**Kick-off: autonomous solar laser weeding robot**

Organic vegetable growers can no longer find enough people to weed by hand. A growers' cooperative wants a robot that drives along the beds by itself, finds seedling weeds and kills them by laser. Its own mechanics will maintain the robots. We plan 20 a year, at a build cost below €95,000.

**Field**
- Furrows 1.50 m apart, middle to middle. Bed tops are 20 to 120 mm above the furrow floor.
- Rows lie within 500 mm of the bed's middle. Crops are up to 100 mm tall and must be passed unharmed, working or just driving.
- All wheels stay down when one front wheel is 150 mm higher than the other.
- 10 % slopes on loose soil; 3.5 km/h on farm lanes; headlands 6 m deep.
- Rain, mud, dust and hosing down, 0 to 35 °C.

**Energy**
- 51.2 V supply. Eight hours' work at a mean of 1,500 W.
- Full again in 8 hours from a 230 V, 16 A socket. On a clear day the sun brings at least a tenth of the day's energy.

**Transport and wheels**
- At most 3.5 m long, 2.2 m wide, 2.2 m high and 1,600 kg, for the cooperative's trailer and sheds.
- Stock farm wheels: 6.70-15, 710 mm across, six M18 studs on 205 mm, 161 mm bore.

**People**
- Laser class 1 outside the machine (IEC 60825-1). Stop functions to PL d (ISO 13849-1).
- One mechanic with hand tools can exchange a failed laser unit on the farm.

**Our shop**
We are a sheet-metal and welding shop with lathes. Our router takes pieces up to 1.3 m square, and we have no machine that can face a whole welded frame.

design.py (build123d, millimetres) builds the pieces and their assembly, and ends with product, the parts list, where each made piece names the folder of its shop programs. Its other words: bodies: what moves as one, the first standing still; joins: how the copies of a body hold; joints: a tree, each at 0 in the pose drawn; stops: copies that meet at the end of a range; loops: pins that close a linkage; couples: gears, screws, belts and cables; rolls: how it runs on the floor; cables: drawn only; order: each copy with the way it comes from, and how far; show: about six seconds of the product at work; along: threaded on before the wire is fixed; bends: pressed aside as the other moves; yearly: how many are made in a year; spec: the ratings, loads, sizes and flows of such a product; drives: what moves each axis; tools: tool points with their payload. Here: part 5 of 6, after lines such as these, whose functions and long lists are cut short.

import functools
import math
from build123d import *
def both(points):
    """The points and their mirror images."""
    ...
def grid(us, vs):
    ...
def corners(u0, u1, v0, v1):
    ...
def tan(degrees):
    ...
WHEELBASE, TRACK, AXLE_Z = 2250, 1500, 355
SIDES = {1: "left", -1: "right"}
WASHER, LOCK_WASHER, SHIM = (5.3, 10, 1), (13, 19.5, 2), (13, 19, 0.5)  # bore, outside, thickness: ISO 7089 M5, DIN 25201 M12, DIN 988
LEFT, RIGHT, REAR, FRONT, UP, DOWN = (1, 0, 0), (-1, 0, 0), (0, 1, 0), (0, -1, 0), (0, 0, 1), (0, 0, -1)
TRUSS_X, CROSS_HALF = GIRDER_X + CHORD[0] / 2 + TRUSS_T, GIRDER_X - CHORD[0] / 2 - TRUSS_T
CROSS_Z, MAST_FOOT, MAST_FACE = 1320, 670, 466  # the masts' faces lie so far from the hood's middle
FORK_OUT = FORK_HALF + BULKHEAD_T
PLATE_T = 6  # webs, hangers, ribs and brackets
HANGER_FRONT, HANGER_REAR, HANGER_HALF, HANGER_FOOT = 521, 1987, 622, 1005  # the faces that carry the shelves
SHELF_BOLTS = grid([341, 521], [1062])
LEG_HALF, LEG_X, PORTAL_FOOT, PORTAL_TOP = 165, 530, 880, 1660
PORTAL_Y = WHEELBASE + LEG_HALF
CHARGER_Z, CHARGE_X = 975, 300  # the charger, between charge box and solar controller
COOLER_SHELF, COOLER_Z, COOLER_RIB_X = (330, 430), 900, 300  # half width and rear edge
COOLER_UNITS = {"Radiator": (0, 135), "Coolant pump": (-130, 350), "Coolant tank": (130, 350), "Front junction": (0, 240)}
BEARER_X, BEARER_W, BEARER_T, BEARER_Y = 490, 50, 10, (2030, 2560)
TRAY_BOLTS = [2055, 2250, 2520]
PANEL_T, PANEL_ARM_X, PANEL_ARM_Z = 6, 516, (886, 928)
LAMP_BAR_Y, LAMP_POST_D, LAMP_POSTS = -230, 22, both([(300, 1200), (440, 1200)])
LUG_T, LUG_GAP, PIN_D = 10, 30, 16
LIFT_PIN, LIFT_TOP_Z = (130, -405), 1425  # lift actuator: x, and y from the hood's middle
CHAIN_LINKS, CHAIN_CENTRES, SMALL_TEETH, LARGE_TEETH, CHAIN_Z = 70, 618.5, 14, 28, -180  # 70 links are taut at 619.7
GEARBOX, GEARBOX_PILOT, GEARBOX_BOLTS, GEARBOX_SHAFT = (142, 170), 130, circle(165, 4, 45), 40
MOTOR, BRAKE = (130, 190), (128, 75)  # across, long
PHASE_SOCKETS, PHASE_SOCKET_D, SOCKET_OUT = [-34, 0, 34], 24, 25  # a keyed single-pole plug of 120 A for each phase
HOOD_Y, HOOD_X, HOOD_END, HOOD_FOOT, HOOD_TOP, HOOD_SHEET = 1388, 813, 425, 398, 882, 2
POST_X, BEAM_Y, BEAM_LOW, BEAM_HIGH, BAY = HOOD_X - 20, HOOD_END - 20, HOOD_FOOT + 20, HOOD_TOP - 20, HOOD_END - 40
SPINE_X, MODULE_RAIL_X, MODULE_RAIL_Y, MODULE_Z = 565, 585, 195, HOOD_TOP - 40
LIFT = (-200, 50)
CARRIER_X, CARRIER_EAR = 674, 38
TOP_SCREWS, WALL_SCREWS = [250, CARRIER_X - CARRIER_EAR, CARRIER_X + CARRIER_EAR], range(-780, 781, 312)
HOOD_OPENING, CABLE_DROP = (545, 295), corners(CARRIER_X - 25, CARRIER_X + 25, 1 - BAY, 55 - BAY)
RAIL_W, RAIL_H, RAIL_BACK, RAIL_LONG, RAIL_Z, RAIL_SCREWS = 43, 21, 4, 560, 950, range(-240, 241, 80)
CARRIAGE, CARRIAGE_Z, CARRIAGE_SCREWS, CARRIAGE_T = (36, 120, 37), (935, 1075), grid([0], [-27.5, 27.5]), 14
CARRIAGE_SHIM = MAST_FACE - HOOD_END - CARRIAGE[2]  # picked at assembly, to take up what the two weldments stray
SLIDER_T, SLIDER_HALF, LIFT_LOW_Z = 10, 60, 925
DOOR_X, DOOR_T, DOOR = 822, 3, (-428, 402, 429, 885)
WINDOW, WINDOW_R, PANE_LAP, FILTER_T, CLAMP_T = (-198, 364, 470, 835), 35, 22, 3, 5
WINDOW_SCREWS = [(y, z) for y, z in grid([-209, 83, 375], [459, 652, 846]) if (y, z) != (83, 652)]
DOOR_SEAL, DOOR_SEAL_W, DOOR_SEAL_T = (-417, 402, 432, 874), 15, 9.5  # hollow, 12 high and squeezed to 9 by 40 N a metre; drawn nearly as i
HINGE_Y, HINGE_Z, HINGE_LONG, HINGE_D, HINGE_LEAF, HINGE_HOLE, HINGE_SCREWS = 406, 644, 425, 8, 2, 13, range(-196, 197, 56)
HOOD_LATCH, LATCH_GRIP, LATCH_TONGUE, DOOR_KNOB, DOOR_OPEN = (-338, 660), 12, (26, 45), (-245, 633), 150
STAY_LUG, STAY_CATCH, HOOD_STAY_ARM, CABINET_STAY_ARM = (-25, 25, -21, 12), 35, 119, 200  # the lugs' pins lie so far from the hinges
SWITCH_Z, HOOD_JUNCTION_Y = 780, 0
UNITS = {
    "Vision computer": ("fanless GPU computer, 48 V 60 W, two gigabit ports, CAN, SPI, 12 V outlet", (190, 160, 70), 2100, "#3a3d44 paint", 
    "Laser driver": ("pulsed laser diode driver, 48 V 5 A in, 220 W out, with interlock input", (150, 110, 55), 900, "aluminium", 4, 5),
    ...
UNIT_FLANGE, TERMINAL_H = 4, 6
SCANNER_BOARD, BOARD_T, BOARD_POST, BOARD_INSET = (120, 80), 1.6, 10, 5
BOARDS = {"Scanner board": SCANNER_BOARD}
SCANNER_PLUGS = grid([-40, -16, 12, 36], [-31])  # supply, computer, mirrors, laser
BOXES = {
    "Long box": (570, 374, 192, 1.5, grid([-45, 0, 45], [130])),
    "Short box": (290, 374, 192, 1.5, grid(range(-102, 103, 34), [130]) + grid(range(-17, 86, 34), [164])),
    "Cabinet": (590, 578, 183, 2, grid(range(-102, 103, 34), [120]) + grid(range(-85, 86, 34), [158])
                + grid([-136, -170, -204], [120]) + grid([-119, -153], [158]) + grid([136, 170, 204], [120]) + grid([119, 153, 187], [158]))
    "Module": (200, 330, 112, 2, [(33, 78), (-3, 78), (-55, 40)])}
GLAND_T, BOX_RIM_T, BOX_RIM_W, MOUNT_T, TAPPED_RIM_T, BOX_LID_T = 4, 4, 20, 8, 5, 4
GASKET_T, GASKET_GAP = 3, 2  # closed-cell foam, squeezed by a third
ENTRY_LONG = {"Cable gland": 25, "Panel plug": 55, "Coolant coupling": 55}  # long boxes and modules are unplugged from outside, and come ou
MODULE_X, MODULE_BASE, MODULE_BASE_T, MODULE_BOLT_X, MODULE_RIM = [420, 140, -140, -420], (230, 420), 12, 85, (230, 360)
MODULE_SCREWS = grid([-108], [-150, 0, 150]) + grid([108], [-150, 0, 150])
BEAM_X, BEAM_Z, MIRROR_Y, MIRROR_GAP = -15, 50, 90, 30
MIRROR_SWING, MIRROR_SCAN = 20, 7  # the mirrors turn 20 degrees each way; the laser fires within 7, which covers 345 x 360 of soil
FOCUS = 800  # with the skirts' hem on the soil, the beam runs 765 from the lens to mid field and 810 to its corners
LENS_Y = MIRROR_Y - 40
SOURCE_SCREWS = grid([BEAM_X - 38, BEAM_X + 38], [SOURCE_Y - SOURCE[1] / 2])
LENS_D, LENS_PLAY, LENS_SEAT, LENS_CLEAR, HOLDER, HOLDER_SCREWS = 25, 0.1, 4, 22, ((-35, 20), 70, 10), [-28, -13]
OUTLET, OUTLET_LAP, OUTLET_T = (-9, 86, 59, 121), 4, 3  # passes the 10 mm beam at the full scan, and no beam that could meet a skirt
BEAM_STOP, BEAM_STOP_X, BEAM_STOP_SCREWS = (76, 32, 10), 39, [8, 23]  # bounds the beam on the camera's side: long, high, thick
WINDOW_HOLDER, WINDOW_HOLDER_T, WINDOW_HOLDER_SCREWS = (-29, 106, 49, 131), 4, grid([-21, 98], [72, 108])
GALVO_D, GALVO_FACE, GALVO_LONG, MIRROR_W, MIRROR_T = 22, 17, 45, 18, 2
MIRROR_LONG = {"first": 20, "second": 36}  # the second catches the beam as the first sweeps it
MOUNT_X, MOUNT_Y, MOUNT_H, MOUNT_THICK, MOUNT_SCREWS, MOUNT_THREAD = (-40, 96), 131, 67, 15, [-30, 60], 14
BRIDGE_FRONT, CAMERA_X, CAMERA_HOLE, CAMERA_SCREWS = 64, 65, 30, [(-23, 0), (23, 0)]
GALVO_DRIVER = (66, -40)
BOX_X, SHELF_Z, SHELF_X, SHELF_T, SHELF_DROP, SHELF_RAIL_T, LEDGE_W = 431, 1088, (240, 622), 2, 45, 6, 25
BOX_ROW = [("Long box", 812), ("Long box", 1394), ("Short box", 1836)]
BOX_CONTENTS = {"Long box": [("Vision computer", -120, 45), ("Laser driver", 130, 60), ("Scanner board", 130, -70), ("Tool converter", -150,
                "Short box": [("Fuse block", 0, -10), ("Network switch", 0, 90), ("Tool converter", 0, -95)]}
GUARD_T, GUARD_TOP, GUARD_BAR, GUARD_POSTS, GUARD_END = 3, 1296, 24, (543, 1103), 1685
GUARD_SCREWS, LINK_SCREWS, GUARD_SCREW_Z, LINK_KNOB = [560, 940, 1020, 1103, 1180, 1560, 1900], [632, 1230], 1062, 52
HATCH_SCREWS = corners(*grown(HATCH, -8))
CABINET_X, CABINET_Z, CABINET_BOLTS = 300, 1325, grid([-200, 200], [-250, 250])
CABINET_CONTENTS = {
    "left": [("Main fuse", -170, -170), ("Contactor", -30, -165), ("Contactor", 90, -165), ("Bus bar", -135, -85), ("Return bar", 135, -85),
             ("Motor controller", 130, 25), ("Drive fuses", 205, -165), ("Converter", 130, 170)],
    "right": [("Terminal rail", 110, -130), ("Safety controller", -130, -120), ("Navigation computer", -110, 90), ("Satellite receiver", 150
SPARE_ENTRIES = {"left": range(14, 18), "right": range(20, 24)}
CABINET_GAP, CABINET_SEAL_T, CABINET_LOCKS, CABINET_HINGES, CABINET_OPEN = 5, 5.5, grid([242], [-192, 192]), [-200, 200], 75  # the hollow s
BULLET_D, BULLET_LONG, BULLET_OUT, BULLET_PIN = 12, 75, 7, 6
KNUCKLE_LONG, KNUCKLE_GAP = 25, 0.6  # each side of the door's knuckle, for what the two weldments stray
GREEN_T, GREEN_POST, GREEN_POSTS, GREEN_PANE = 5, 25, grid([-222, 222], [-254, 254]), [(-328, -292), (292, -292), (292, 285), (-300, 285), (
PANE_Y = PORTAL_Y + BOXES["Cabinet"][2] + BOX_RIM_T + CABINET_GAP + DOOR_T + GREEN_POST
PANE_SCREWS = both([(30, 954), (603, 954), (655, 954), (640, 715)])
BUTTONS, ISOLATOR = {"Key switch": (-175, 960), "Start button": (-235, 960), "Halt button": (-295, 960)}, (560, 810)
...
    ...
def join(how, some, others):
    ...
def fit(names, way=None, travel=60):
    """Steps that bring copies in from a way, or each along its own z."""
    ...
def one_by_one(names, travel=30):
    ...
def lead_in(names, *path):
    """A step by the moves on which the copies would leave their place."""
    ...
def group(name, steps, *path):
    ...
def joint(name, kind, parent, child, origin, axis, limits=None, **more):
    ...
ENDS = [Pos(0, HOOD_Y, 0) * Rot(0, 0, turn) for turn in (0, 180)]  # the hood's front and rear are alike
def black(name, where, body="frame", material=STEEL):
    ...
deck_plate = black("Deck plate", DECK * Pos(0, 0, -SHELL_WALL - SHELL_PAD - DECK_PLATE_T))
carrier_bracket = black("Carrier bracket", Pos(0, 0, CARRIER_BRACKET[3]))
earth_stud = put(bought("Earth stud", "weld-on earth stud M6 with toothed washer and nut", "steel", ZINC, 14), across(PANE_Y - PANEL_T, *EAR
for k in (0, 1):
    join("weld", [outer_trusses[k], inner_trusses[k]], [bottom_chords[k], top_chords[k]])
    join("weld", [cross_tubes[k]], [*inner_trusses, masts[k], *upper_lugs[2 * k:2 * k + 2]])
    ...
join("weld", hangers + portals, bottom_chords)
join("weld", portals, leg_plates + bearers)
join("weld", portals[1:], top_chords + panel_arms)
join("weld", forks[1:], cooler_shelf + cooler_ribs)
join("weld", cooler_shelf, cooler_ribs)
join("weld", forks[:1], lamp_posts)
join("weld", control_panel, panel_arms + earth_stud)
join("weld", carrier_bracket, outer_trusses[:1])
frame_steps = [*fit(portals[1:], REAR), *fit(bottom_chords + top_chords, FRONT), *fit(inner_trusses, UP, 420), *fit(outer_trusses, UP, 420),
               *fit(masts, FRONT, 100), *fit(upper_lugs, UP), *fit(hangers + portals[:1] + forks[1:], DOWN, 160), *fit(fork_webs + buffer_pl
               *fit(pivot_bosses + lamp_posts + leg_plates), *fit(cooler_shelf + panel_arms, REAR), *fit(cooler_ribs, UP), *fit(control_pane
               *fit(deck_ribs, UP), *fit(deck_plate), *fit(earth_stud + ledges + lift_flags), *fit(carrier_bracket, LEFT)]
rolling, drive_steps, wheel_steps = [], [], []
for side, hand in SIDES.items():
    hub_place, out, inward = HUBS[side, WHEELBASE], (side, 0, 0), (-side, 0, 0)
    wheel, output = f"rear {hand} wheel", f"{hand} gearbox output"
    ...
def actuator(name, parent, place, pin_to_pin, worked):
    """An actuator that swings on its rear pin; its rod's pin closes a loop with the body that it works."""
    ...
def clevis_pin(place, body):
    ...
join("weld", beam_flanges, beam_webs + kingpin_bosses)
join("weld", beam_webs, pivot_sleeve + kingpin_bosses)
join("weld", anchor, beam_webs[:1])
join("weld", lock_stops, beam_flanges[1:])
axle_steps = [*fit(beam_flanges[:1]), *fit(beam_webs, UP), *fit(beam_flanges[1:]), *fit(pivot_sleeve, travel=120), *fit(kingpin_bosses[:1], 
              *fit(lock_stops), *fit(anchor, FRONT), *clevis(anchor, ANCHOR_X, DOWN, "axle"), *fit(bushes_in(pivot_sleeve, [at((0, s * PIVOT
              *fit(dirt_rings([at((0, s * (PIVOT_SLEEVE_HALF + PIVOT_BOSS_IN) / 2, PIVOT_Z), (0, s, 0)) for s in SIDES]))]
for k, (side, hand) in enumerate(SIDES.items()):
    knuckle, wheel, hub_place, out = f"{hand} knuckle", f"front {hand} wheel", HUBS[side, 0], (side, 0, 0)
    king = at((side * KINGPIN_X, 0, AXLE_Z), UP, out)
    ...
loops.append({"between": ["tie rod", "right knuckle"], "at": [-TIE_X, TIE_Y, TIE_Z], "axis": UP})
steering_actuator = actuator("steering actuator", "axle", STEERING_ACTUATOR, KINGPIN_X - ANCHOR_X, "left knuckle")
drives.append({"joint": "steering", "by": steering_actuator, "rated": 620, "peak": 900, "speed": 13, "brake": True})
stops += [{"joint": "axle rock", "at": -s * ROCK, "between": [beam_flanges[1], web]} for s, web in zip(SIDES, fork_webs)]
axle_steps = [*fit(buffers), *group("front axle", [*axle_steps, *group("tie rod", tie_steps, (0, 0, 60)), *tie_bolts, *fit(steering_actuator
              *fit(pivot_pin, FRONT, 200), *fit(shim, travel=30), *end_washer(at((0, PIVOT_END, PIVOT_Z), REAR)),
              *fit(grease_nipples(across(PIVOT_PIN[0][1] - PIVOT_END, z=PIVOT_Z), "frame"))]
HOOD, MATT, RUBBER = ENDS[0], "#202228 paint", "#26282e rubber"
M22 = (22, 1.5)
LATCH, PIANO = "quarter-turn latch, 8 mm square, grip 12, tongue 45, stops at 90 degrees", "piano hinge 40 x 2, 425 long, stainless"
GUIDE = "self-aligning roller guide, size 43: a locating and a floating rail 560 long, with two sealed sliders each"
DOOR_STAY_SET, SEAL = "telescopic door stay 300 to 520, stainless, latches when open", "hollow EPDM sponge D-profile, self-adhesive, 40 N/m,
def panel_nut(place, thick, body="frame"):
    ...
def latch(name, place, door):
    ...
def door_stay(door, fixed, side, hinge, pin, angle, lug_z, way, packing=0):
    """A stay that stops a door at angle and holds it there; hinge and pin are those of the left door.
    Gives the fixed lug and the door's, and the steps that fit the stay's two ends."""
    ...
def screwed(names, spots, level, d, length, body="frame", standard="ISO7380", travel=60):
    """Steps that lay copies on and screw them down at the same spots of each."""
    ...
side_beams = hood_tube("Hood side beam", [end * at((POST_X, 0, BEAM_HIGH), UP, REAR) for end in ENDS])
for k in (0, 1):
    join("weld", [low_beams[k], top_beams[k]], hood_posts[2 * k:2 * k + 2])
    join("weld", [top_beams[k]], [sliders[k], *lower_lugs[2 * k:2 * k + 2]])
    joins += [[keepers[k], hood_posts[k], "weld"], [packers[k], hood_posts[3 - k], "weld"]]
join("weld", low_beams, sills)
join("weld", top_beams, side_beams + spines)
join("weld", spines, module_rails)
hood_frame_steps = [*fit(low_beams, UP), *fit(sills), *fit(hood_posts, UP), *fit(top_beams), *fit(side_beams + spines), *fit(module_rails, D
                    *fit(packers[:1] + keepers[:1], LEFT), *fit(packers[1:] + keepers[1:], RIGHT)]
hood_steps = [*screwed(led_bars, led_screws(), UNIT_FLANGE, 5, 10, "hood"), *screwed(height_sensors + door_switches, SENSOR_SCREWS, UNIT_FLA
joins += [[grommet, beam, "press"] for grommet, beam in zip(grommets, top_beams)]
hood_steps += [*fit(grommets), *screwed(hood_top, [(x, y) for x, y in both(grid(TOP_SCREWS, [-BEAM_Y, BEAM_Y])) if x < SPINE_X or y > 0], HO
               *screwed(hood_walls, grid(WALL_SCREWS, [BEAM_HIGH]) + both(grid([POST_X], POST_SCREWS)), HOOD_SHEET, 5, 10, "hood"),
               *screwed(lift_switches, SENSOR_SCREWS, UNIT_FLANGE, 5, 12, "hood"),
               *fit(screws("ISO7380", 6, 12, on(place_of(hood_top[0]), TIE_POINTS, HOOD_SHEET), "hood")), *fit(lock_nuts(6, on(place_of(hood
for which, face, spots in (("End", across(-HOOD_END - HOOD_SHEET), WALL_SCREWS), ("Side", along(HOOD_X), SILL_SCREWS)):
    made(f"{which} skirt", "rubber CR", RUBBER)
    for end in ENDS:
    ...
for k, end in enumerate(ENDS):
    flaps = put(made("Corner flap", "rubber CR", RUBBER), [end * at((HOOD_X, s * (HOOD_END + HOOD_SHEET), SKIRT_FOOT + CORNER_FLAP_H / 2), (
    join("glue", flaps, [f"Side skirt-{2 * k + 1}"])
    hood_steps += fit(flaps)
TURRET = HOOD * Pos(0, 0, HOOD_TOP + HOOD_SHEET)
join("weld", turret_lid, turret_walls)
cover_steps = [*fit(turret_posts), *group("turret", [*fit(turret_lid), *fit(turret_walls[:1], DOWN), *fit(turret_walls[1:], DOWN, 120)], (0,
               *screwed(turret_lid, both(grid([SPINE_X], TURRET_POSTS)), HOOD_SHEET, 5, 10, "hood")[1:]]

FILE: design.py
for side, hand in SIDES.items():
    body, out = f"{hand} hood door", (side, 0, 0)
    face = HOOD * at((side * (DOOR_X + DOOR_T), 0, 0), out, REAR)  # on the right, its y points down
    door = put(made("Hood door", STEEL, MATT), HOOD * along(DOOR_X, DOOR_T, side), body)
    pane = put(made("Filter pane", "acrylic", "#4a1712 plastic"), HOOD * along(DOOR_X - FILTER_T, FILTER_T, side), body)  # laser filter sheet, OD 5 at 450 nm
    clamp = black("Pane clamp", HOOD * along(DOOR_X - FILTER_T - CLAMP_T, CLAMP_T, side), body)
    seal = put(bought("Door seal", f"{SEAL}, 15 x 12", "foam", "black foam", 110), HOOD * along(DOOR_X - DOOR_SEAL_T, DOOR_SEAL_T, side), body)
    pin = face * Pos(HINGE_Y, side * HINGE_Z, HINGE_D / 2)
    leaves = put(bought("Hinge frame leaf", PIANO, "stainless steel", "stainless steel", 210), pin, "hood") + put(bought("Hinge door leaf", PIANO, "stainless steel", "stainless steel", 160), pin, body)
    join("glue", door, seal)
    joint(body, "hinge", "hood", body, pin.position, (0, 0, side), (0, DOOR_OPEN), after={f"{hand} hood latch": 90}, holds_by="hand")
    door_knob = put(bought("Door knob", "knob 12 x 22 with M5 stud", "stainless steel", "stainless steel", 14, thread(5, 0.8, 0, -5, male=True)), face * Pos(DOOR_KNOB[0], side * DOOR_KNOB[1]), body)
    stay_pin = (DOOR_X - FILTER_T - CLAMP_T + STAY_LUG[2], HOOD_Y + HINGE_Y - HOOD_STAY_ARM)
    fixed_lug, door_lug, *stay_steps = door_stay(body, "hood", side, (abs(pin.position.X), pin.position.Y), stay_pin, DOOR_OPEN, MODULE_Z - LUG_T - WASHER[2], DOWN, WASHER[2])
    joins += [[*fixed_lug, side_beams[side < 0], "weld"], [*door_lug, *clamp, "weld"]]
    hood_frame_steps += fit(fixed_lug)
    latch_place = face * Pos(HOOD_LATCH[0], side * HOOD_LATCH[1], 0) * Rot(0, 0, 180)
    cover_steps += [*group(body, [*fit(door), *fit(pane + seal, (-side, 0, 0)), *group(f"{hand} pane clamp", [*fit(clamp), *fit(door_lug)], (-60 * side, 0, 0)), *fit(door_knob),
                                  *washered_screws(on(face, [(y, side * z) for y, z in WINDOW_SCREWS]), body)], (60 * side, 0, 0)),
                    *latch(f"{hand} hood latch", latch_place, body), *fit(put(bought("Latch wing", LATCH, "PA6", "black plastic", 12), latch_place, f"{hand} hood latch")),
                    *fit(leaves), *[step for leaf, on_body in ((1, "hood"), (-1, body))
                                    for step in fit(screws("ISO7380", 3, 8 if leaf > 0 else 5, on(pin, grid([leaf * HINGE_HOLE], HINGE_SCREWS), HINGE_LEAF - HINGE_D / 2), on_body))],
                    *stay_steps[0], *stay_steps[1]]

guide_steps, lift_steps = [], []
for end, which, kind in zip(ENDS, ("front", "rear"), ("Profile rail", "Floating rail")):
    rail = put(bought(kind, GUIDE, "steel", ZINC, 1500), end * at((0, -MAST_FACE, RAIL_Z), REAR))
    carriages = put(bought("Carriage", GUIDE, "steel", "steel", 560, *[thread(8, 1.25, CARRIAGE[2], CARRIAGE[2] - CARRIAGE_T, spot) for spot in CARRIAGE_SCREWS]),
                    [end * at((0, -MAST_FACE, z), REAR) for z in CARRIAGE_Z], "hood")
    guide_steps += [*screwed(rail, grid([0], RAIL_SCREWS), RAIL_BACK, 8, 12), *fit(carriages, DOWN, 480)]
    jack = actuator(f"{which} lift actuator", "frame", end * at((*LIFT_PIN, LIFT_TOP_Z), DOWN, FRONT), LIFT_TOP_Z - LIFT_LOW_Z, "hood")
    shims = put(made("Carriage shim", STAINLESS, "stainless steel"), [place_of(name) * Pos(0, 0, CARRIAGE[2]) for name in carriages], "hood")
    lift_steps += [*fit(shims, LEFT), *screwed(shims, CARRIAGE_SCREWS, CARRIAGE_SHIM + SLIDER_T, 8, 25, "hood", "ISO4762")[1:], lead_in(jack, way_of(end, (0, 72, 0)), (0, 0, 700))]
    for z, body in ((LIFT_TOP_Z, "frame"), (LIFT_LOW_Z, "hood")):
        lift_steps += clevis_pin(end * at((LIFT_PIN[0] - LUG_GAP / 2 - LUG_T, LIFT_PIN[1], z), LEFT), body)
stops += [{"joint": "lift", "at": end, "between": jack} for end in LIFT]
drives.append({"joint": "lift", "by": jack, "rated": 6000, "peak": 12000, "speed": 20, "brake": True})  # both self-locking actuators in step, 3 kN each at full duty; one is named


# ---- Units and sealed boxes
def unit(name, place, body="frame"):
    """A bought unit or a board, and the steps that screw it down."""
    if name in BOARDS:
        spots = board_screws(BOARDS[name])
        posts = put(bought("Board post", "spacer 5.5 x 10, M3 male and female", "brass", "nickel", 2, thread(3, 0.5, 0, -6, male=True), thread(3, 0.5, BOARD_POST, 2.5)), on(place, spots), body)
        board = put(made(name, "FR4", "green"), place * Pos(0, 0, BOARD_POST), body)
        return board[0], [*fit(posts), *screwed(board, spots, BOARD_T, 3, 6, body, "ISO4762")]
    sold_as, _, grams, finish, _, screw = UNITS[name]
    copy = put(bought(name, sold_as, "PA6" if "plastic" in finish else "aluminium", finish, grams), place, body)
    return copy[0], screwed(copy, unit_screws(name), UNIT_FLANGE, screw, 10, body, travel=10)


def weld_box(kind, place, material, finish, fittings, body="frame"):
    """Gives the rim, the entries and the steps. Each hole that has no other fitting takes a gland."""
    _, long, high, _, spots = BOXES[kind]
    shell, gland_end, end, rim = [put(made(f"{kind} {part}", material, finish), place * where, body) for part, where in
                                  (("tub", Pos()), ("gland end", across(GLAND_T - long / 2)), ("end", across(long / 2)), ("rim", Pos(0, 0, high)))]
    join("weld", shell + rim, gland_end + end)
    join("weld", shell, rim)
    entries = [cable_entry(fittings.get(k, "Cable gland"), seat, body)[0] for k, seat in enumerate(on(place * across(-long / 2), spots))]
    return rim, entries, [*fit(shell), *fit(gland_end + end, way_of(place), high + 10), *fit(rim), *fit(entries, travel=20)]


def fill_box(kind, name, place, contents):
    """The mounting plate with what it carries, built on the bench and lowered in."""
    floor = place * Pos(0, 0, BOXES[kind][3])
    plate = put(made(name, ALU_SHEET, "aluminium"), floor)
    inside = [unit(piece, floor * Pos(x, y, MOUNT_T)) for piece, x, y in contents]
    return [copy for copy, _ in inside], group(plate[0].lower(), [*fit(plate), *[step for _, steps in inside for step in steps]], [200 * v for v in way_of(place)])


# ---- Laser modules: aligned on the bench, then closed
GALVO = "galvanometer scanner motor 24 V 1 A with angle sensor and 450 nm mirror for a 10 mm beam, +-20 degrees"
hood_junction, module_steps = unit("Hood junction", HOOD * at((SPINE_X, HOOD_JUNCTION_Y, MODULE_Z), DOWN, REAR), "hood")
modules = []
for number, x in enumerate(MODULE_X, 1):
    bench = HOOD * Pos(x, 0, MODULE_Z + MODULE_BASE_T)
    base, holder, post, bridge = [put(made(name, ALU_BAR, "black anodised aluminium"), bench * where, "hood") for name, where in (
        ("Module base", Pos(0, 0, -MODULE_BASE_T)), ("Lens holder", across(LENS_Y + HOLDER[2] / 2, BEAM_X)), ("Scanner post", across(MOUNT_Y + MOUNT_THICK)), ("Scanner bridge", Pos(0, 0, MOUNT_H)))]
    under = bench * Pos(0, 0, -MODULE_BASE_T - GASKET_GAP - WINDOW_HOLDER_T)
    window_holder = put(made("Window holder", ALU_SHEET, "black anodised aluminium"), under, "hood")
    window = put(bought("Outlet window", "coated glass window 103 x 70 x 3", "glass", "clear", 54), under * Pos(0, 0, -OUTLET_T), "hood")
    beam_stop = put(made("Beam stop", ALU_BAR, "black anodised aluminium"), bench * along(BEAM_STOP_X - BEAM_STOP[2] / 2, y=MOUNT_Y), "hood")
    lens = put(bought("Focusing lens", f"plano-convex lens 25 mm, f {FOCUS}, coated for 450 nm", "glass", "clear", 4), place_of(holder[0]) * Pos(0, BEAM_Z, HOLDER[2] - LENS_SEAT), "hood")
    source = put(bought("Laser source", "water-cooled diode laser 450 nm, 50 W of light from 200 W", "aluminium", "#2848a0 paint", 950), bench, "hood")
    camera = put(bought("Aiming camera", "colour camera 2.35 megapixel with 8 mm lens, Ethernet, 12 V 3 W", "aluminium", "black paint", 150), bench * Pos(CAMERA_X, MIRROR_Y, MOUNT_H + MOUNT_THICK), "hood")
    driver, driver_steps = unit("Galvo driver", bench * Pos(*GALVO_DRIVER, 0) * Rot(0, 0, -90), "hood")
    join("glue", window, window_holder)
    join("glue", lens, holder)
    galvos, mounted = [], []
    for which, mount, mirror, grub in (
            ("first", bridge, at((BEAM_X, MIRROR_Y, BEAM_Z), UP, (1, 1, 0)), at((BEAM_X, MIRROR_Y, MOUNT_H + MOUNT_THICK / 2), FRONT)),
            ("second", post, at((BEAM_X + MIRROR_GAP, MIRROR_Y, BEAM_Z), REAR, (1, 0, -1)), at((BEAM_X + MIRROR_GAP, MOUNT_Y + MOUNT_THICK / 2, BEAM_Z)))):
        name = f"{which} mirror {number}"
        seat = bench * mirror * Pos(0, 0, (MIRROR_LONG[which] - MIRROR_LONG["first"]) / 2)
        pair = put(bought("Galvo body", GALVO, "steel", "steel", 95), seat, "hood") + put(bought(f"{which.title()} mirror", GALVO, "steel", "chrome", 14), seat, name)
        joint(name, "hinge", "hood", name, (bench * mirror).position, way_of(mirror), (-MIRROR_SWING, MIRROR_SWING))
        drives.append({"joint": name, "by": pair, "rated": 0.02, "peak": 0.08, "speed": 1200, "brake": False})
        galvos.append(pair[0])
        mounted.append([*fit(mount, UP), *fit(pair, travel=70), *fit(put("Set screw", bench * grub * Pos(0, 0, GALVO_D / 2 + 5.99), "hood"), travel=15)])
    rim, entries, shell_steps = weld_box("Module", bench * Pos(0, 0, GASKET_GAP + BOX_RIM_T + BOXES["Module"][2]) * Rot(0, 180, 0), ALU_SHEET, "aluminium",
                                         {0: "Coolant coupling", 1: "Coolant coupling", 2: "Panel plug"}, "hood")
    modules.append({"bench": bench, "glands": entries, "driver": driver, "galvos": galvos})
    module_steps += [*group(f"laser module {number}", [
        *fit(base), *fit(put(made("Window gasket", "foam", "black foam"), under * Pos(0, 0, WINDOW_HOLDER_T + GASKET_GAP - GASKET_T), "hood"), DOWN),
        *group(f"window {number}", [*fit(window_holder), *fit(window, DOWN)], (0, 0, -60)), *fit(screws("ISO7380", 5, 16, on(under, WINDOW_HOLDER_SCREWS, 0, True), "hood")),
        *fit(holder, UP), *fit(lens, travel=15), *mounted[1], *fit(screws("ISO4762", 5, 22, on(bench, optics_screws(), -MODULE_BASE_T, True), "hood")),
        *fit(beam_stop, UP), *fit(screws("ISO4762", 5, 25, on(place_of(post[0]), grid([BEAM_STOP_X], BEAM_STOP_SCREWS), 0, True), "hood")),
        *group(f"scanner bridge {number}", mounted[0], (0, 0, 60)), *fit(screws("ISO4762", 5, 25, on(bench, optics_screws()[2:], MOUNT_H + MOUNT_THICK), "hood")),
        *screwed(camera, CAMERA_SCREWS, UNIT_FLANGE, 5, 10, "hood"), *screwed(source, SOURCE_SCREWS, UNIT_FLANGE, 5, 10, "hood"), *driver_steps,
        *fit(put(made("Module gasket", "foam", "black foam"), bench, "hood")), *group(f"module cover {number}", shell_steps, (0, 0, 130)),
        *fit(screws("ISO4762", 5, 16, on(bench, MODULE_SCREWS, GASKET_GAP + BOX_RIM_T), "hood"))], (0, 0, 300)),
        *fit(screws("ISO4762", 5, 20, on(bench, both(grid([MODULE_BOLT_X], [-MODULE_RAIL_Y, MODULE_RAIL_Y]))), "hood"))]


# ---- White boxes: each side's row slides in on its shelf. For service the hood is lowered and the guard taken off; a long box is unplugged, unscrewed from below and drawn out
box_steps, boxes = [], {}
for side, hand in SIDES.items():
    out = (side, 0, 0)
    shelf = put(made("Shelf", STAINLESS, "stainless steel"), Pos(side * BOX_X, 0, SHELF_Z) * Rot(0, 180, 0))
    rails = put(made("Shelf rail", STAINLESS, "stainless steel"), [along(x, SHELF_RAIL_T, side) for x in (SHELF_X[0], SHELF_X[1] - SHELF_RAIL_T)])
    join("weld", shelf, rails)
    row = [*fit(shelf), *fit(rails, DOWN)]
    for number, (kind, y) in enumerate(BOX_ROW):
        floor = at((side * BOX_X, y, SHELF_Z), UP, (0, -side, 0))
        fittings = dict.fromkeys(range(3), "Panel plug") if kind == "Long box" else {9: "Blanking plug"} if side > 0 else {}
        rim, entries, steps = weld_box(kind, floor, STEEL, WHITE, fittings)
        inside, plate_steps = fill_box(kind, f"{kind} plate", floor, BOX_CONTENTS[kind][:2 if (kind, side) == ("Short box", -1) else None])  # only the left one feeds the hood
        seat = place_of(rim[0]) * Pos(0, 0, TAPPED_RIM_T)
        if kind == "Short box":
            hatch = floor * across(BOXES[kind][1] / 2 + GASKET_GAP + HOOD_SHEET)
            steps += fit(put(made("Hatch gasket", "foam", "black foam"), floor * across(BOXES[kind][1] / 2 + GASKET_T)), out)
            steps += [*fit(put(made("Fuse hatch", ALU_SHEET, "aluminium"), hatch), out), *fit(screws("ISO7380", 4, 8, on(hatch, HATCH_SCREWS, 0, True)))]
        row += [*group(f"{hand} box {number + 1}", steps, (0, 0, 220)), *plate_steps, *fit(screws("ISO7380", 6, 10, on(floor, box_bolts(kind), -SHELF_T, True))),
                *fit(put(made(f"{kind} gasket", "foam", "black foam"), seat)),
                *screwed(put(made(f"{kind} lid", ALU_SHEET, WHITE), seat * Pos(0, 0, GASKET_GAP)), lid_screws(kind), BOX_LID_T, 5, 12)]
        boxes[side, number] = {"glands": entries[:7][::-side] + entries[7:], "inside": inside}  # the lower row from front to rear
    row += fit(put(made("Box guard", STAINLESS, "stainless steel"), along(SHELF_X[1], GUARD_T, side)), out)
    links = put(made("Lifting link", STAINLESS, "stainless steel"), [along(SHELF_X[1] + GUARD_T, SHELF_RAIL_T, side, y, GUARD_SCREW_Z) for y in LINK_SCREWS])
    knobs = put(bought("Link knob", "knob 26 x 11 with M6 stud", "stainless steel", "stainless steel", 35, thread(6, 1, 0, -SHELF_RAIL_T, male=True)),
                [at((side * (SHELF_X[1] + GUARD_T + SHELF_RAIL_T), y, GUARD_SCREW_Z + LINK_KNOB), out) for y in LINK_SCREWS])
    row += [*fit(links, out), *fit(knobs)]
    for spots, more in ((GUARD_SCREWS, 0), (LINK_SCREWS, SHELF_RAIL_T)):
        row += fit(screws("ISO7380", 6, 10 + more, [at((side * (SHELF_X[1] + GUARD_T + more), y, GUARD_SCREW_Z), out) for y in spots]))
    box_steps += [*group(f"{hand} shelf", row, (450 * side, 0, 0)),
                  *fit(screws("ISO7380", 6, 10, [at((side * x, y, z), way) for x, z in SHELF_BOLTS for y, way in ((HANGER_FRONT + SHELF_T, REAR), (HANGER_REAR - SHELF_T, FRONT))]))]

# ---- Rear wall
GREEN = "#12864a plastic"
TABLET_SET, REMOTE_SET = "rugged 13 inch tablet with its own cell, WLAN, in a VESA 100 holder", "radio remote with stop button, its own cell and neck strap"
cabinet_steps, cabinets = [], {}
for side, hand in SIDES.items():
    back, body = at((side * CABINET_X, PORTAL_Y, CABINET_Z), REAR, RIGHT), f"{hand} cabinet door"
    rim, entries, steps = weld_box("Cabinet", back, STEEL, WHITE, dict.fromkeys(SPARE_ENTRIES[hand], "Blanking plug"))
    inside, plate_steps = fill_box("Cabinet", f"{hand.title()} cabinet plate", back, CABINET_CONTENTS[hand])
    cabinets[side] = {"glands": entries, "inside": inside}
    inner = place_of(rim[0]) * Pos(0, 0, BOX_RIM_T + CABINET_GAP) * Rot(0, 0, 90 - 90 * side)  # x runs from the hinges to the locks
    outer, front = inner * Pos(0, 0, DOOR_T), inner * Pos(0, 0, DOOR_T + GREEN_POST + GREEN_T)
    door = put(made("Cabinet door", STEEL, WHITE), inner, body)
    seal = put(bought("Cabinet seal", f"{SEAL}, 14 x 7", "foam", "black foam", 75), inner * Pos(0, 0, -CABINET_SEAL_T), body)
    pins = on(inner, grid([-BOXES["Cabinet"][0] / 2 - BULLET_OUT], CABINET_HINGES), -CABINET_GAP / 2)
    fixed = put(bought("Rim knuckle", "weld-on hinge knuckle 12 x 25, tight bore", "steel", WHITE, 17), [pin * Pos(0, s * (KNUCKLE_LONG + KNUCKLE_GAP)) for pin in pins for s in SIDES])
    moving = put(bought("Door knuckle", "weld-on hinge knuckle 12 x 25, running bore", "steel", WHITE, 17), pins, body)
    hinge_pins = put(bought("Hinge pin", "headed hinge pin 6 x 75, knurled", "stainless steel", "stainless steel", 20), [Pos(pin.position) for pin in pins])
    joins += [[hinge_pins[k // 2], knuckle, "press"] for k, knuckle in enumerate(fixed)]
    posts = put(bought("Pane post", "weld stud 12 x 25, tapped M5", "steel", WHITE, 20, thread(5, 0.8, GREEN_POST, GREEN_POST / 2)), on(outer, GREEN_POSTS), body)
    pane = put(made(f"{hand.title()} door pane", "acrylic", GREEN), front * Pos(0, 0, -GREEN_T), body)
    join("glue", door, seal)
    join("weld", rim, fixed)
    join("weld", door, moving + posts)
    locks = [f"{hand} cabinet lock {k}" for k in (1, 2)]
    joint(body, "hinge", "frame", body, pins[0].position, (0, 0, -side), (0, CABINET_OPEN), after=dict.fromkeys(locks, 90), holds_by="hand")
    hinge = (abs(pins[0].position.X), pins[0].position.Y)
    stay_pin, lug_z = (hinge[0] - CABINET_STAY_ARM, inner.position.Y - STAY_LUG[2]), CABINET_Z + BOXES["Cabinet"][1] / 2 + LUG_T
    fixed_lug, door_lug, *stay_steps = door_stay(body, "frame", side, hinge, stay_pin, -CABINET_OPEN, lug_z, UP)
    joins += [[*fixed_lug, f"Cabinet end-{1 + (side < 0)}", "weld"], [*door_lug, *door, "weld"]]
    lock_steps = [step for name, place in zip(locks, on(outer, CABINET_LOCKS)) for step in latch(name, place, body)]
    pane_steps = fit(pane)
    if side > 0:
        holder = put(bought("Tablet holder", TABLET_SET, "PA6", "black plastic", 350, *[thread(4, 0.7, 0, 10, spot) for spot in VESA]), front * Pos(*TABLET_AT), body)
        tablet = put(bought("Tablet", TABLET_SET, "PC", "#17171a plastic", 1600), front * Pos(*TABLET_AT, TABLET_HOLDER[2]), body)
        strap = put(bought("Remote strap", REMOTE_SET, "webbing", "black fabric", 60), front, body)
        remote = put(bought("Remote", REMOTE_SET, "PA6", "#2c2f36 plastic", 1300), front * Pos(*REMOTE_AT, STRAP_Z) * Rot(0, 0, REMOTE_TILT), body)
        join("rests", strap, holder)
        pane_steps = group("left pane", [*pane_steps, *fit(holder), *fit(screws("ISO7380", 4, 14, on(front * Pos(*TABLET_AT), VESA, -GREEN_T, True), body))], (0, 60, 0))
        last_steps = [*fit(strap + remote, REAR), *fit(tablet, UP, 110)]
    hung = group(body, [*fit(door), *fit(moving, (side, 0, 0)), *fit(posts + door_lug), *fit(seal, FRONT), *lock_steps], (12 * side, 0, 0), (0, 80, 0))
    hung[1]["turn"] = {"at": point(inner, BOXES["Cabinet"][0] / 2 - BOX_RIM_W, 0, -CABINET_GAP - BOX_RIM_T), "axis": [0, 0, side], "angle": 1.5}  # hooked in by its tongues
    cabinet_steps += [*group(f"{hand} cabinet", steps + fit(fixed, (side, 0, 0)) + fit(fixed_lug) + stay_steps[0], (0, 0, 12), (0, 250, 0)),
                      *plate_steps, *fit(screws("ISO4762", 8, 20, on(back, CABINET_BOLTS, BOXES["Cabinet"][3] + MOUNT_T))),
                      *hung, *fit(hinge_pins, travel=BULLET_LONG + 3), *stay_steps[1], *pane_steps,
                      *washered_screws(on(front, GREEN_POSTS), body)]


def rear_wall(x, z, y=PANE_Y + GREEN_T):
    return at((x, y, z), REAR, RIGHT)


def button(name, sold_as, finish, place, thick):
    head = put(bought(name, sold_as, "PA6", finish, 45, thread(*M22, 0, -22, male=True)), place)
    return [*fit(head), *fit(panel_nut(place, thick), travel=45)]


def cushions(seats):
    """Steps that put rubber washers, to spare the plastic under them, and the seats on top of them."""
    return fit(put(bought("Rubber washer", "rubber washer 6 x 16 x 2, fabric-reinforced", "rubber EPDM", "black rubber", 1), seats)), [seat * Pos(0, 0, 1.7) for seat in seats]


def cushioned(seats, length):
    steps, tops = cushions(seats)
    return [*steps, *fit(screws("ISO7380", 6, length, tops))]


ISOLATOR_SET, INLET_SET = "battery disconnect switch 250 A 96 V, push to open", "CEE inlet 16 A 230 V, angled, with cap, IP44"
panel_steps = [*[step for hand in SIDES.values() for step in fit(put(made(f"{hand.title()} surround", "acrylic", "#14502c plastic"), across(PANE_Y + GREEN_T)), REAR)],
               *cushioned([rear_wall(*spot) for spot in PANE_SCREWS], 14)]
for (name, spot), sold_as, finish in zip(BUTTONS.items(), ("key switch 22 mm, 2 NO, 24 V 2 A", "push button 22 mm, 2 NO, 24 V 2 A", "push button 22 mm, 1 NC, 24 V 2 A"), ("black", "green", "red")):
    panel_steps += button(name, sold_as, f"{finish} plastic", rear_wall(*spot, PANE_Y), PANEL_T)
panel_steps += [*fit(put(bought("Isolator body", ISOLATOR_SET, "PA6", "black plastic", 480, thread(*M22, 0, 20)), across(PANE_Y - PANEL_T, *ISOLATOR)), travel=30),
                *fit(put(bought("Isolator knob", ISOLATOR_SET, "PA6", "red plastic", 60, thread(*M22, 0, -22, male=True)), rear_wall(*ISOLATOR, PANE_Y))),
                *fit(put(bought("Mains socket", "service socket 16 A 230 V with lid, IP54", "PA6", "#1f6fe0 plastic", 70), rear_wall(*INLETS["Mains socket"]))),
                *fit(put(bought("Mains inlet", INLET_SET, "PA6", "white plastic", 170), rear_wall(*INLETS["Mains inlet"]))
                     + put(bought("Inlet cap", INLET_SET, "PA6", "red plastic", 40), rear_wall(*INLETS["Mains inlet"]))),
                *fit(screws("ISO4762", 5, 16, [rear_wall(*spot) * Pos(0, 0, UNIT_FLANGE) for spot in inlet_screws()]))]
sold_as, _, grams, finish, *_ = UNITS["Mains breaker"]
breaker = put(bought("Mains breaker", sold_as, "PA6", finish, grams), across(PANE_Y - PANEL_T, *BREAKER))[0]
frame_steps += [*fit([breaker], travel=20), *washered_screws(on(place_of(breaker), unit_screws("Mains breaker"), UNIT_FLANGE), length=10)]

# ---- Batteries, charger and cooling
BATTERY = "lithium iron phosphate battery 51.2 V 150 Ah, 150 A, with fuse, protection board, thermistors, CAN, two plugs, handle and skids"
tray = put(made("Battery tray", STAINLESS, "stainless steel"), Pos(0, 0, TRAY_FOOT))
packs = put(bought("Battery pack", BATTERY, "steel", "black paint", 68000, *[thread(8, 1.25, 0, 16, spot) for spot in PACK_BOLTS]), [Pos(s * PACK_X, PACK_Y, TRAY_FOOT + TRAY_T) for s in SIDES])
plugs = put(bought("Battery plug", BATTERY, "PA6", "#f0642d plastic", 60), [place_of(pack) * at((x, PACK[1] / 2, z), REAR, (1, 0, 0.5)) for pack in packs for x, z in PACK_POLES])
joins += [[plug, packs[k // 2], "press"] for k, plug in enumerate(plugs)]  # they latch, and a button frees them
charger, charger_steps = unit("Charger", across(WHEELBASE - LEG_HALF, 0, CHARGER_Z))
cooling = {name: unit(name, Pos(*middle, COOLER_Z)) for name, middle in COOLER_UNITS.items()}
solar_controller, solar_steps = unit("Solar controller", across(WHEELBASE - LEG_HALF, -CHARGE_X, CHARGER_Z))
charge_box, charge_steps = unit("Charge box", across(WHEELBASE - LEG_HALF, CHARGE_X, CHARGER_Z))
front_radar, front_radar_steps = unit("Safety radar", across(-FORK_OUT, 0, RADAR_Z))
radar_bracket = black("Radar bracket", at((0, RADAR_Y, TRAY_FOOT), DOWN))
rear_radar, rear_radar_steps = unit("Safety radar", rear_wall(0, TRAY_FOOT - RADAR_DROP, RADAR_Y + RADAR_BACK))
bezel = put(made("Bay bezel", STAINLESS, "stainless steel"), across(PANE_Y + BEZEL_T))
bezel_cap = put(bought("Bezel cap", "blanking cap M22 x 1.5, head 36", "stainless steel", "chrome", 55, thread(*M22, 0, -8, male=True)), rear_wall(*BEZEL_CAP, PANE_Y + BEZEL_T))
battery_steps = [*charger_steps, *solar_steps, *charge_steps, *front_radar_steps, *[step for _, steps in cooling.values() for step in steps], *fit(tray, DOWN, 250),
                 *screwed(radar_bracket, unit_screws("Safety radar"), RADAR_BRACKET_T, 5, 10), *rear_radar_steps,
                 *fit(screws("ISO4017", 10, 16, on(Pos(0, 0, PORTAL_FOOT - BEARER_T - TRAY_T), both(grid([BEARER_X], TRAY_BOLTS)), 0, True))),
                 *fit(packs + plugs, REAR, 700), *fit(screws("ISO4017", 8, 16, [p for pack in packs for p in on(place_of(pack), PACK_BOLTS, -TRAY_T, True)])),
                 *fit(cable_entry("Cable gland", Pos(*TRAY_GLAND, TRAY_FOOT + TRAY_T)), travel=20),
                 *group("bezel", [*fit(bezel), *fit(bezel_cap), *fit(panel_nut(place_of(bezel_cap[0]), BEZEL_T))], (0, 60, 0)),
                 *fit(screws("ISO7380", 6, 10, [rear_wall(*spot, PANE_Y + BEZEL_T) for spot in BEZEL_SCREWS]))]


# ---- Cable carriers
CARRIER, CARRIER_PLANE = "cable carrier 48 x 30 inside, 1400 long, bending both ways, with end brackets", along(CARRIER_X)
carrier = [put(bought(f"Carrier {name}", CARRIER, "PA6-GF30", "#25262a plastic", grams), CARRIER_PLANE, body)[0]
           for name, grams, body in (("fixed run", 420, "frame"), ("upper run", 600, "upper run"), ("lower run", 180, "lower run"), ("foot", 90, "hood"))]
service_loop = put(bought("Service loop", "cable carrier 48 x 30 inside, 800 long, with end bracket", "PA6-GF30", "#25262a plastic", 700), CARRIER_PLANE)
joint("upper run", "hinge", "frame", "upper run", (CARRIER_X, *UPPER_RUN[0]), LEFT)
joint("lower run", "hinge", "upper run", "lower run", (CARRIER_X, *LOWER_RUN[0]), LEFT)
loops.append({"between": ["lower run", "hood"], "at": [CARRIER_X, *LOWER_RUN[-1]], "axis": LEFT})

carrier_steps = [*fit(service_loop, LEFT, 150), *fit(carrier, UP, 150),
                 *fit(screws("ISO7380", 6, 10, on(place_of(carrier_bracket[0]), carrier_ears(FIXED_RUN[0], -1), PLATE_T + 3) + on(place_of(carrier_bracket[0]), carrier_ears(LOOP_RUN[0], -1), -3, True))),
                 *fit(screws("ISO7380", 5, 10, on(TURRET, grid(TOP_SCREWS[1:], [-BEAM_Y]), 3), "hood"))]


# ---- Lamps, roof and shell
LAMP, MODULE = "round LED lamp 115 mm with light ring, 24 V 18 W, IP67", "framed solar panel 2190 x 1134 x 35, 500 W, 42 V 12 A, with M6 rivet nuts"
BAR = across(LAMP_BAR_Y)
lamps = put(bought("Lamp housing", LAMP, "aluminium", "#e8eaee paint", 420, thread(8, 1.25, 0, 14)), on(BAR, LAMPS, LAMP_BAR_T))
lamps += put(bought("Lamp lens", LAMP, "PC", "#59606b plastic", 35), on(BAR, LAMPS, LAMP_BAR_T))
stereo = put(bought("Stereo camera", "stereo obstacle camera, power over Ethernet, 48 V 6 W, IP67", "aluminium", "black paint", 520, *[thread(6, 1, 0, 10, spot) for spot in STEREO_SCREWS]), BAR * Pos(0, STEREO_Z, LAMP_BAR_T))
lamp_steps = [*group("lamp bar", [*fit(black("Lamp bar", BAR)), *fit(lamps + stereo), *fit(screws("ISO4017", 8, 16, on(BAR, LAMPS, 0, True))),
                                  *fit(screws("ISO7380", 6, 12, on(BAR * Pos(0, STEREO_Z), STEREO_SCREWS, 0, True)))], (0, -200, 0)),
              *fit(screws("ISO4017", 8, 20, on(BAR, LAMP_POSTS, LAMP_BAR_T)))]


def shell_piece(name, place=Pos()):
    return put(made(name, "ASA", CREAM), place)


def shell_screws(which, place, spots):
    """Screws on rubber washers, through the top of the shell."""
    seats = []
    for spot in on(place, spots):
        top = max(hull(which).find_intersection_points(Axis(spot.position, way_of(spot))), key=lambda hit: hit[0].Z)[0]
        seats.append(at(top, way_of(spot)))
    return cushioned(seats, 20 if which == "tail" else 25)


def stays_on(panel, names, side):
    """Gives the steps that glue stays to a panel, and those that bolt them to the frame."""
    glued, bolted = [], []
    for name in names:
        place = stay_frame(name, side)[0]
        copy = put(made(name, ALU_SHEET, BLACK), place)
        join("glue", copy, panel)
        glued += fit(copy, way_of(place, RIGHT))
        round_the_leg = {"Front tail stay": [(0, 0, 150), (0, -300, 0)], "Rear tail stay": [(230 * side, 0, 0), (0, 0, -40), (0, -550, 0)]}.get(name, [])
        bolted += [lead_in([bolt], way_of(place, (0, 0, 30)), *round_the_leg) for bolt in screws("ISO4017", 6, 12, on(place, stay_holes(name), STAY_T))]
    return glued, bolted


def panel_pins(seats, wall, on_rubber=False):
    steps, tops = cushions(seats) if on_rubber else ([], seats)
    pins = put(bought("Panel pin", "locating pin 16 x 26 with M6 stud", "PA6", "white plastic", 7, thread(6, 1, 0, -PIN_STUD, male=True)), tops)
    return [*steps, *fit(pins), *fit(lock_nuts(6, [place for seat in seats for place in on(seat, [(0, 0)], -wall, True)]))]


def stop_button(place):
    return button("Stop button", "emergency stop button 22 mm, 40 mm head, twist release, 2 NC, 24 V 2 A", "#d8402c plastic", place * Pos(0, 0, 0.05), SHELL_WALL + 0.1)


brow, deck = shell_piece("Brow"), shell_piece("Deck", DECK * Pos(0, 0, -SHELL_WALL))
roof_steps, shell_steps, nose_steps, nose_bolts = [], [], fit(brow), []
ANTENNA_THREADS = [thread(6, 1, 0, 14, spot) for spot in ANTENNA_SCREWS]
antennas = [*put(bought("Satellite dome", "multi-band satellite antenna in a radome, 5 V, with sealed flange", "ASA", "#f4f5f8 plastic", 750, *ANTENNA_THREADS),
                 [place * Rot(0, 0, turn) for place, turn in zip(on(DECK, ANTENNAS), (0, 180))]),
            *put(bought("Radio mast", "mobile and WLAN antenna in a radome, with sealed flange", "ASA", "#f4f5f8 plastic", 1100, *ANTENNA_THREADS), on(DECK, ANTENNAS[2:])),
            *put(bought("Stub antenna", "antenna 868 MHz with M12 stud", "ASA", "#f4f5f8 plastic", 50, thread(12, 1.75, 0, -DECK_STUD, male=True)), on(DECK, [STUB_ANTENNA])),
            *put(bought("Beacon", "LED beacon 24 V 3 W with M12 stud", "PC", "#aeb8c8 plastic", 90, thread(12, 1.75, 0, -DECK_STUD, male=True)), on(DECK, [BEACON]))]
deck_steps = [*fit(put(made("Deck mat", "rubber EPDM", "black rubber"), DECK * Pos(0, 0, -SHELL_WALL - SHELL_PAD))), *fit(deck), *fit(antennas),
              *fit(screws("ISO4762", 6, 25, on(place_of(deck_plate[0]), ANTENNA_BOLTS, 0, True)) + lock_nuts(12, on(place_of(deck_plate[0]), [STUB_ANTENNA, BEACON], 0, True)))]
for side, hand in SIDES.items():
    out, Hand = (side, 0, 0), hand.title()
    gussets = put(made(f"{Hand} gusset", ALU_SHEET, "aluminium"), [ROOF * at((0, v, -ROOF_RAIL[1]), REAR) for v in GUSSETS])
    rail = put(made(f"{Hand} roof rail", "aluminium 6063-T6", "aluminium"), ROOF)
    rivet_nuts = put(bought("Rivet nut", "blind rivet nut M6, knurled, thin flange", "stainless steel", "stainless steel", 3, thread(6, 1, -4, -RIVET_NUT[1])),
                     on(ROOF, [(side * x, v) for x, v in BROW_SCREWS + CHEEK_SCREWS + SIDE_SCREWS]))
    join("crimp", rivet_nuts, rail)
    tops = [(side * GUSSET_TOP_X, v + GUSSET_BOLT) for v in GUSSETS]
    roof_steps += [*fit(gussets, out), *one_by_one(screws("ISO4017", 6, 12, [at((side * (TRUSS_X + GUSSET_T), y, z), out) for y, z in gusset_bolts()])),
                   *fit(rail), *fit(rivet_nuts), *fit(lock_nuts(8, on(ROOF, tops, ROOF_RAIL[2] - ROOF_RAIL[1])), out),
                   *fit(screws("ISO4017", 8, 20, on(ROOF, tops, -ROOF_RAIL[1] - GUSSET_T, True)), travel=30),
                   *fit(put(made("Rail strip", "rubber EPDM", "black rubber"), ROOF * Pos(0, 0, SHELL_PAD * (side < 0)) * Rot(0, 90 - 90 * side, 0)), way_of(ROOF))]
    cheek, panel, quarter, lip = [shell_piece(f"{Hand} {name}") for name in ("cheek", "side panel", "quarter", "tail lip")]
    brow_strap, deck_strap = shell_piece(f"{Hand} brow strap"), shell_piece(f"{Hand} deck strap")
    join("glue", cheek, brow + brow_strap)
    join("glue", quarter, deck + lip + deck_strap)
    joins += [[*brow_strap, *brow, "glue"], [*deck_strap, *deck, "glue"]]
    glued, bolted = stays_on(cheek, ["Nose stay"], side)
    nose_steps += [*fit(cheek, out), *fit(brow_strap, DOWN), *glued, *stop_button(flank_place("nose", NOSE_STOP, side, DISH_DEEP))]
    nose_bolts += bolted
    glued, bolted = stays_on(panel, ["Upper side stay", "Lower side stay"], side)
    shell_steps += [*group(f"{hand} side panel", [*fit(panel), *glued, *panel_pins([flank_place("side", SIDE_PIN, side, REBATE_DEEP)], SHELL_WALL - REBATE_DEEP, True)], (400 * side, 0, 0)), *bolted]
    glued, bolted = stays_on(quarter, ["Rear tail stay", "Front tail stay"], side)
    lip_screw = lip_place(LIP_SCREW, side)
    shell_steps += [*group(f"{hand} quarter", [*fit(quarter), *fit(lip, (-side, 0, -1)), *fit(deck_strap, DOWN), *panel_pins([lip_place(z, side) for z in LIP_PINS], LIP_T),
                                               *fit(screws("ISO7380", 6, 14, lip_screw)), *fit(lock_nuts(6, on(lip_screw, [(0, 0)], -LIP_T, True))), *glued,
                                               *stop_button(flank_place("tail", TAIL_STOP, side))], (450 * side, 0, 0)), *bolted]
shell_steps += [*group("nose", nose_steps, way_of(ROOF, (0, -500, 0))), *nose_bolts, *shell_screws("nose", ROOF, both(BROW_SCREWS + CHEEK_SCREWS)),
                *shell_screws("side", ROOF, both(SIDE_SCREWS)), *shell_screws("tail", DECK, both(QUARTER_SCREWS + DECK_SCREWS))]
solar = put(bought("Solar frame", MODULE, "aluminium", "#1b1d24 paint", 4000, *[thread(6, 1, 0, 14, spot) for spot in both(SOLAR_BOLTS)]), ROOF * Pos(0, 0, SOLAR_PAD[1]))
solar += put(bought("Solar laminate", MODULE, "glass", "#34426e paint", 22000), ROOF * Pos(0, 0, SOLAR_PAD[1]))
solar += put(bought("Solar corner", MODULE, "PA6", "#b9bcc4 plastic", 8),
             [place * Rot(0, 0, 90 * k) for k, place in enumerate(on(ROOF, corners(*solar_outline()), SOLAR_PAD[1] + SOLAR[2]))])
join("glue", solar[:1], solar[2:])
solar_washers = put(bought("Solar washer", "thick washer DIN 7349 M6, 17 x 3", "steel", ZINC, 5), on(ROOF, both(SOLAR_BOLTS), -ROOF_RAIL[2], True))
shell_steps += [*fit(put(bought("Solar pad", "spacer 20 x 6.6 x 16", "aluminium", "aluminium", 12), on(ROOF, both(SOLAR_BOLTS)))), *fit(solar),
                *one_by_one(solar_washers, 95), *one_by_one(screws("ISO4762", 6, 35, [place_of(washer) * Pos(0, 0, SOLAR_WASHER[2]) for washer in solar_washers]), 95)]
order = [*frame_steps, *cabinet_steps, *deck_steps, *drive_steps, *axle_steps, *guide_steps, *group("hood", hood_frame_steps + hood_steps + module_steps + cover_steps, (0, 0, -450)), *lift_steps, *battery_steps, *box_steps,
         *roof_steps, *carrier_steps, *panel_steps, *wheel_steps, *shell_steps, *lamp_steps, *last_steps]


# ---- Cables and hoses
ORANGE, GREY, COOLANT, DATA = "#f0642d rubber", "#55585c rubber", "#2f6fb0 rubber", "#1f9a78 rubber"


def cable(d, *way, finish="black rubber"):
    """Straight runs with round bends through the corners of way. A body's name passes the cable on to that body."""
    body, spots = "frame", []
    for item in way:
        if isinstance(item, str):
            body = item
        elif not spots or (Vector(item) - spots[-1][1]).length > 0.5:
            spots.append((body, Vector(item)))
    runs = [b[1] - a[1] for a, b in zip(spots, spots[1:])]
    cuts = [0, *[BEND_RADII * d * tan(u.get_angle(v) / 2) for u, v in zip(runs, runs[1:])], 0]
    room = [min(1, 0.99 * run.length / max(a + b, 1)) for run, a, b in zip(runs, cuts, cuts[1:])]
    through = [(*spots[0], runs[0])]
    for k, (body, corner) in enumerate(spots[1:-1], 1):
        cut, before, after = cuts[k] * min(room[k - 1:k + 1]), runs[k - 1].normalized(), runs[k].normalized()
        through += [(body, corner - before * cut, before), (body, corner + after * cut, after)] if cut > 1 else [(body, corner, before + after)]
    through.append((*spots[-1], runs[-1]))
    kept = [p for k, p in enumerate(through) if k in (0, len(through) - 1) or min((p[1] - q[1]).length for q in (through[k + 1], through[0])) > 1.5]
    cables.append({"d": d, "finish": finish, "through": [[body, [round(v, 2) for v in p], [round(v, 4) for v in ahead.normalized()]] for body, p, ahead in kept]})


def terminal(copy, number):
    name = copy.rpartition("-")[0]
    if name in BOARDS:
        return point(place_of(copy), *SCANNER_PLUGS[number], BOARD_T)
    return point(place_of(copy), *unit_terminals(name)[number], UNITS[name][1][2] + TERMINAL_H)


def above(copy, number, level):
    """The point over a terminal that is as far from the mounting plate as level."""
    spot, up = Vector(terminal(copy, number)), Vector(way_of(place_of(copy)))
    return spot + up * (Vector(level) - spot).dot(up)


def wire(d, start, end, high=125, finish="black rubber"):
    """From terminal to terminal, over the units of one box."""
    level = point(place_of(start[0]), 0, 0, high)
    cable(d, terminal(*start), above(*start, level), above(*end, level), terminal(*end), finish=finish)


def through_gland(gland, d, copy, number):
    """From a terminal out through a gland."""
    inner = point(place_of(gland), 0, 0, -10 - 3 * d)
    return [terminal(copy, number), above(copy, number, inner), inner, point(place_of(gland), 0, 0, ENTRY_LONG["Cable gland"])]


def from_plug(entry):
    return [point(place_of(entry), 0, 0, z) for z in (-8, ENTRY_LONG[entry.rpartition("-")[0]])]


def fan_out(entry, *ends):
    """The cores of one cable part inside a box, each to its terminal."""
    for end in ends:
        cable(5, *through_gland(entry, 8, *end)[:-1], from_plug(entry)[0], finish=GREY)


def from_box(side, number, gland, d, part, pole):
    return through_gland(boxes[side, number]["glands"][gland], d, boxes[side, number]["inside"][part], pole)


def from_cabinet(side, gland, d, part, pole, rise=0):
    """Out of a cabinet's floor; with rise, on through the portal's window and up behind the motors."""
    way = through_gland(cabinets[side]["glands"][gland], d, cabinets[side]["inside"][part], pole)
    (x, y, _), row = way[-1], BOXES["Cabinet"][4][gland][1] > BOXES["Cabinet"][4][0][1]
    return way + ([(x, y, UNDER_Z[row]), (x, RISER_Y[row], UNDER_Z[row]), (x, RISER_Y[row], rise)] if rise else [])


def onward(way, *moves):
    """Goes on from a way's end; each move names the coordinates that change."""
    way = list(way)
    for move in moves:
        way.append(tuple(move.get(axis, value) for axis, value in zip("xyz", way[-1])))
    return way


def through_carrier(lane):
    """From the truss's window through the carrier and down into the hood."""
    shift, out = CARRIER_LANES[lane]
    x, way = CARRIER_X + shift, []
    for body, line in (("frame", FIXED_RUN), ("upper run", UPPER_RUN), ("lower run", LOWER_RUN)):
        way += [body, *[(x, *tuple(p + left * out)[:2]) for p, _, left in run_links(line, start=20, end=20)]]
    gate, drop = TRUSS_GATE_Y + 13 * lane, HOOD_Y + CABLE_DROP[2][1] - 17 + out
    return [(TRUSS_X + 30, gate, OVERHEAD_Z), (x, gate, way[1][2]), *way, "hood", (x, drop, HOOD_TOP + out), (x, drop, HOOD_LANE_Z - 2 * out)]


def to_carrier(way, lane, x):
    ahead = through_carrier(lane)
    return onward(way, dict(x=math.copysign(PLUG_X, x)), dict(z=1300), dict(x=x, z=OVERHEAD_Z), dict(y=ahead[0][1])) + ahead


FUSE, FIRST_CONTACTOR, SECOND_CONTACTOR, BUS, RETURN, LEFT_DRIVE, RIGHT_DRIVE, DRIVE_FUSES, CONVERTER = range(9)
TERMINALS, STOP, NAVIGATION, RECEIVER, ROUTER = range(5)
FUSE_BLOCK, NETWORK = range(2)
STOP_WAY, BOX_WAY, _, PLUS_WAY, MINUS_WAY, LIFT_WAY, NETWORK_WAY, JUNCTION_WAY, HOOD_WAY = range(9)  # on a fuse block

# Batteries, isolator, charger and roof
plug_ends = [[point(place_of(plug), reach, 0, PLUG_OUT) for reach in (50, 85)] for plug in plugs]
ISOLATOR_STUDS = [(ISOLATOR[0] + x, PANE_Y - PANEL_T - deep, ISOLATOR[1] + 42) for x, deep in ISOLATOR_POLES]
for plug, stud, z in ((0, 0, 953), (2, 1, 968)):
    cable(13, *onward(plug_ends[plug], dict(y=2600, z=850), dict(y=2550 + 25 * (2 - plug), z=z), dict(x=440), dict(x=ISOLATOR_STUDS[stud][0], y=ISOLATOR_STUDS[stud][1])), ISOLATOR_STUDS[stud], finish=ORANGE)
cable(13, *onward(from_cabinet(1, 7, 13, FUSE, 0), dict(z=968), dict(x=ISOLATOR_STUDS[2][0], y=ISOLATOR_STUDS[2][1], z=985)), ISOLATOR_STUDS[2], finish=ORANGE)
cable(13, *onward(from_cabinet(1, 9, 13, RETURN, 0), dict(z=900), dict(x=plug_ends[1][1][0], z=850)), *plug_ends[1][::-1], finish=ORANGE)
cable(13, *onward(from_cabinet(1, 12, 13, RETURN, 1), dict(z=860), dict(x=60, y=2587, z=850)), *plug_ends[3][::-1], finish=ORANGE)
pack_ports = [point(place_of(pack), x, PACK[1] / 2 + 6, z) for pack in packs for x, z in PACK_DATA]
cable(6, *onward(pack_ports[:1], dict(y=2600), dict(x=0, z=700), dict(x=pack_ports[3][0], z=pack_ports[3][2])), pack_ports[3], finish=DATA)
cable(6, *onward(from_cabinet(-1, 9, 6, NAVIGATION, 5), dict(z=900), dict(x=pack_ports[2][0], y=2615, z=860), dict(z=pack_ports[2][2])), pack_ports[2], finish=DATA)
charger_leads = [point(place_of(charger), x, UNITS["Charger"][1][1] / 2, 40) for x in (30, -30)]
from_charger, _, _, from_roof, charge_minus, charge_plus = [onward([terminal(charge_box, k)], dict(y=1960), dict(y=CHARGE_LANE_Y, z=995)) for k in range(6)]
cable(14, *onward(from_charger[:2], dict(x=185, y=CHARGE_LANE_Y, z=1020), dict(x=130, y=charger_leads[0][1], z=1110), dict(x=charger_leads[0][0])), charger_leads[0], finish=ORANGE)
for k in (0, 1):
    wire(8, (charge_box, 2 - k), (solar_controller, k), 115 - 12 * k)
cable(10, *onward(charge_plus, dict(z=1120), dict(y=2150), dict(x=412, y=2335), dict(z=945), dict(y=2480), dict(x=ISOLATOR_STUDS[3][0], y=ISOLATOR_STUDS[3][1])), ISOLATOR_STUDS[3], finish=ORANGE)
cable(10, *onward(charge_minus, dict(z=1175), dict(y=2150)), *from_cabinet(1, 1, 10, RETURN, 3, 1175)[::-1])
(SOCKET_X, SOCKET_Z), (INLET_X, INLET_Z) = INLETS.values()
earth, mains, to_charger, to_socket = [terminal(breaker, k) for k in range(4)]
cable(10, *onward([(INLET_X, PANE_Y + GREEN_T, INLET_Z)], dict(y=2500), dict(x=mains[0], z=mains[2])), mains)
cable(10, *onward([to_charger], dict(y=2480), dict(z=945), dict(x=-412), dict(y=2335), dict(z=1150), dict(x=charger_leads[1][0]), dict(y=charger_leads[1][1])), charger_leads[1])
cable(10, *onward([to_socket], dict(y=2510), dict(z=SOCKET_Z), dict(x=SOCKET_X), dict(y=PANE_Y + GREEN_T - SOCKET_BODY[1])))
cable(5, *onward([earth], dict(y=2530), dict(x=EARTH_STUD[0], z=EARTH_STUD[1])), point(place_of(earth_stud[0]), 0, 0, EARTH_LONG), finish="#8fb818 rubber")
solar_lead = [point(ROOF, 0, SOLAR[1] - 120 + reach, 18) for reach in (50, 0)]
cable(8, *onward(from_roof, dict(z=1340), dict(x=0, y=solar_lead[0][1], z=1580)), *solar_lead)

# Wheel motors: three cores of 25 mm2 each, and a cable for brake and encoder
for side, drive, phases, signal in ((1, LEFT_DRIVE, (21, 11, 8), 3), (-1, RIGHT_DRIVE, (22, 23, 20), 6)):
    for pole, (gland, d, y, reach, z) in enumerate([*[(gland, 11, y, -50, 1135 - y / 2) for gland, y in zip(phases, PHASE_SOCKETS)], (signal, 8, 0, 25, 1100)], 2):
        x = side * (LEG_X - GEARBOX[1] - MOTOR[1] - reach)
        cable(d, *onward(from_cabinet(1, gland, d, drive, pole, z), dict(x=x, y=WHEELBASE + y), dict(z=AXLE_Z + CHAIN_CENTRES + MOTOR[0] / 2 + SOCKET_OUT)), finish=GREY if gland == signal else ORANGE)

# Inside the cabinets
power_parts, control_parts = cabinets[1]["inside"], cabinets[-1]["inside"]
for d, finish, runs in ((13, ORANGE, [(FUSE, 1, FIRST_CONTACTOR, 0), (FIRST_CONTACTOR, 2, SECOND_CONTACTOR, 0), (SECOND_CONTACTOR, 2, DRIVE_FUSES, 1), (FUSE, 1, BUS, 0)]),
                        (11, ORANGE, [(DRIVE_FUSES, 0, LEFT_DRIVE, 0), (DRIVE_FUSES, 2, RIGHT_DRIVE, 0)]), (11, "black rubber", [(RETURN, 2, LEFT_DRIVE, 1), (RETURN, 6, RIGHT_DRIVE, 1)]),
                        (5, "red rubber", [(BUS, 7, CONVERTER, 0)]), (5, "black rubber", [(RETURN, 5, CONVERTER, 1)]), (5, GREY, [(RIGHT_DRIVE, 6, LEFT_DRIVE, 6)])):
    for a, i, b, j in runs:
        wire(d, (power_parts[a], i), (power_parts[b], j), 132 if d > 5 else 98, finish)
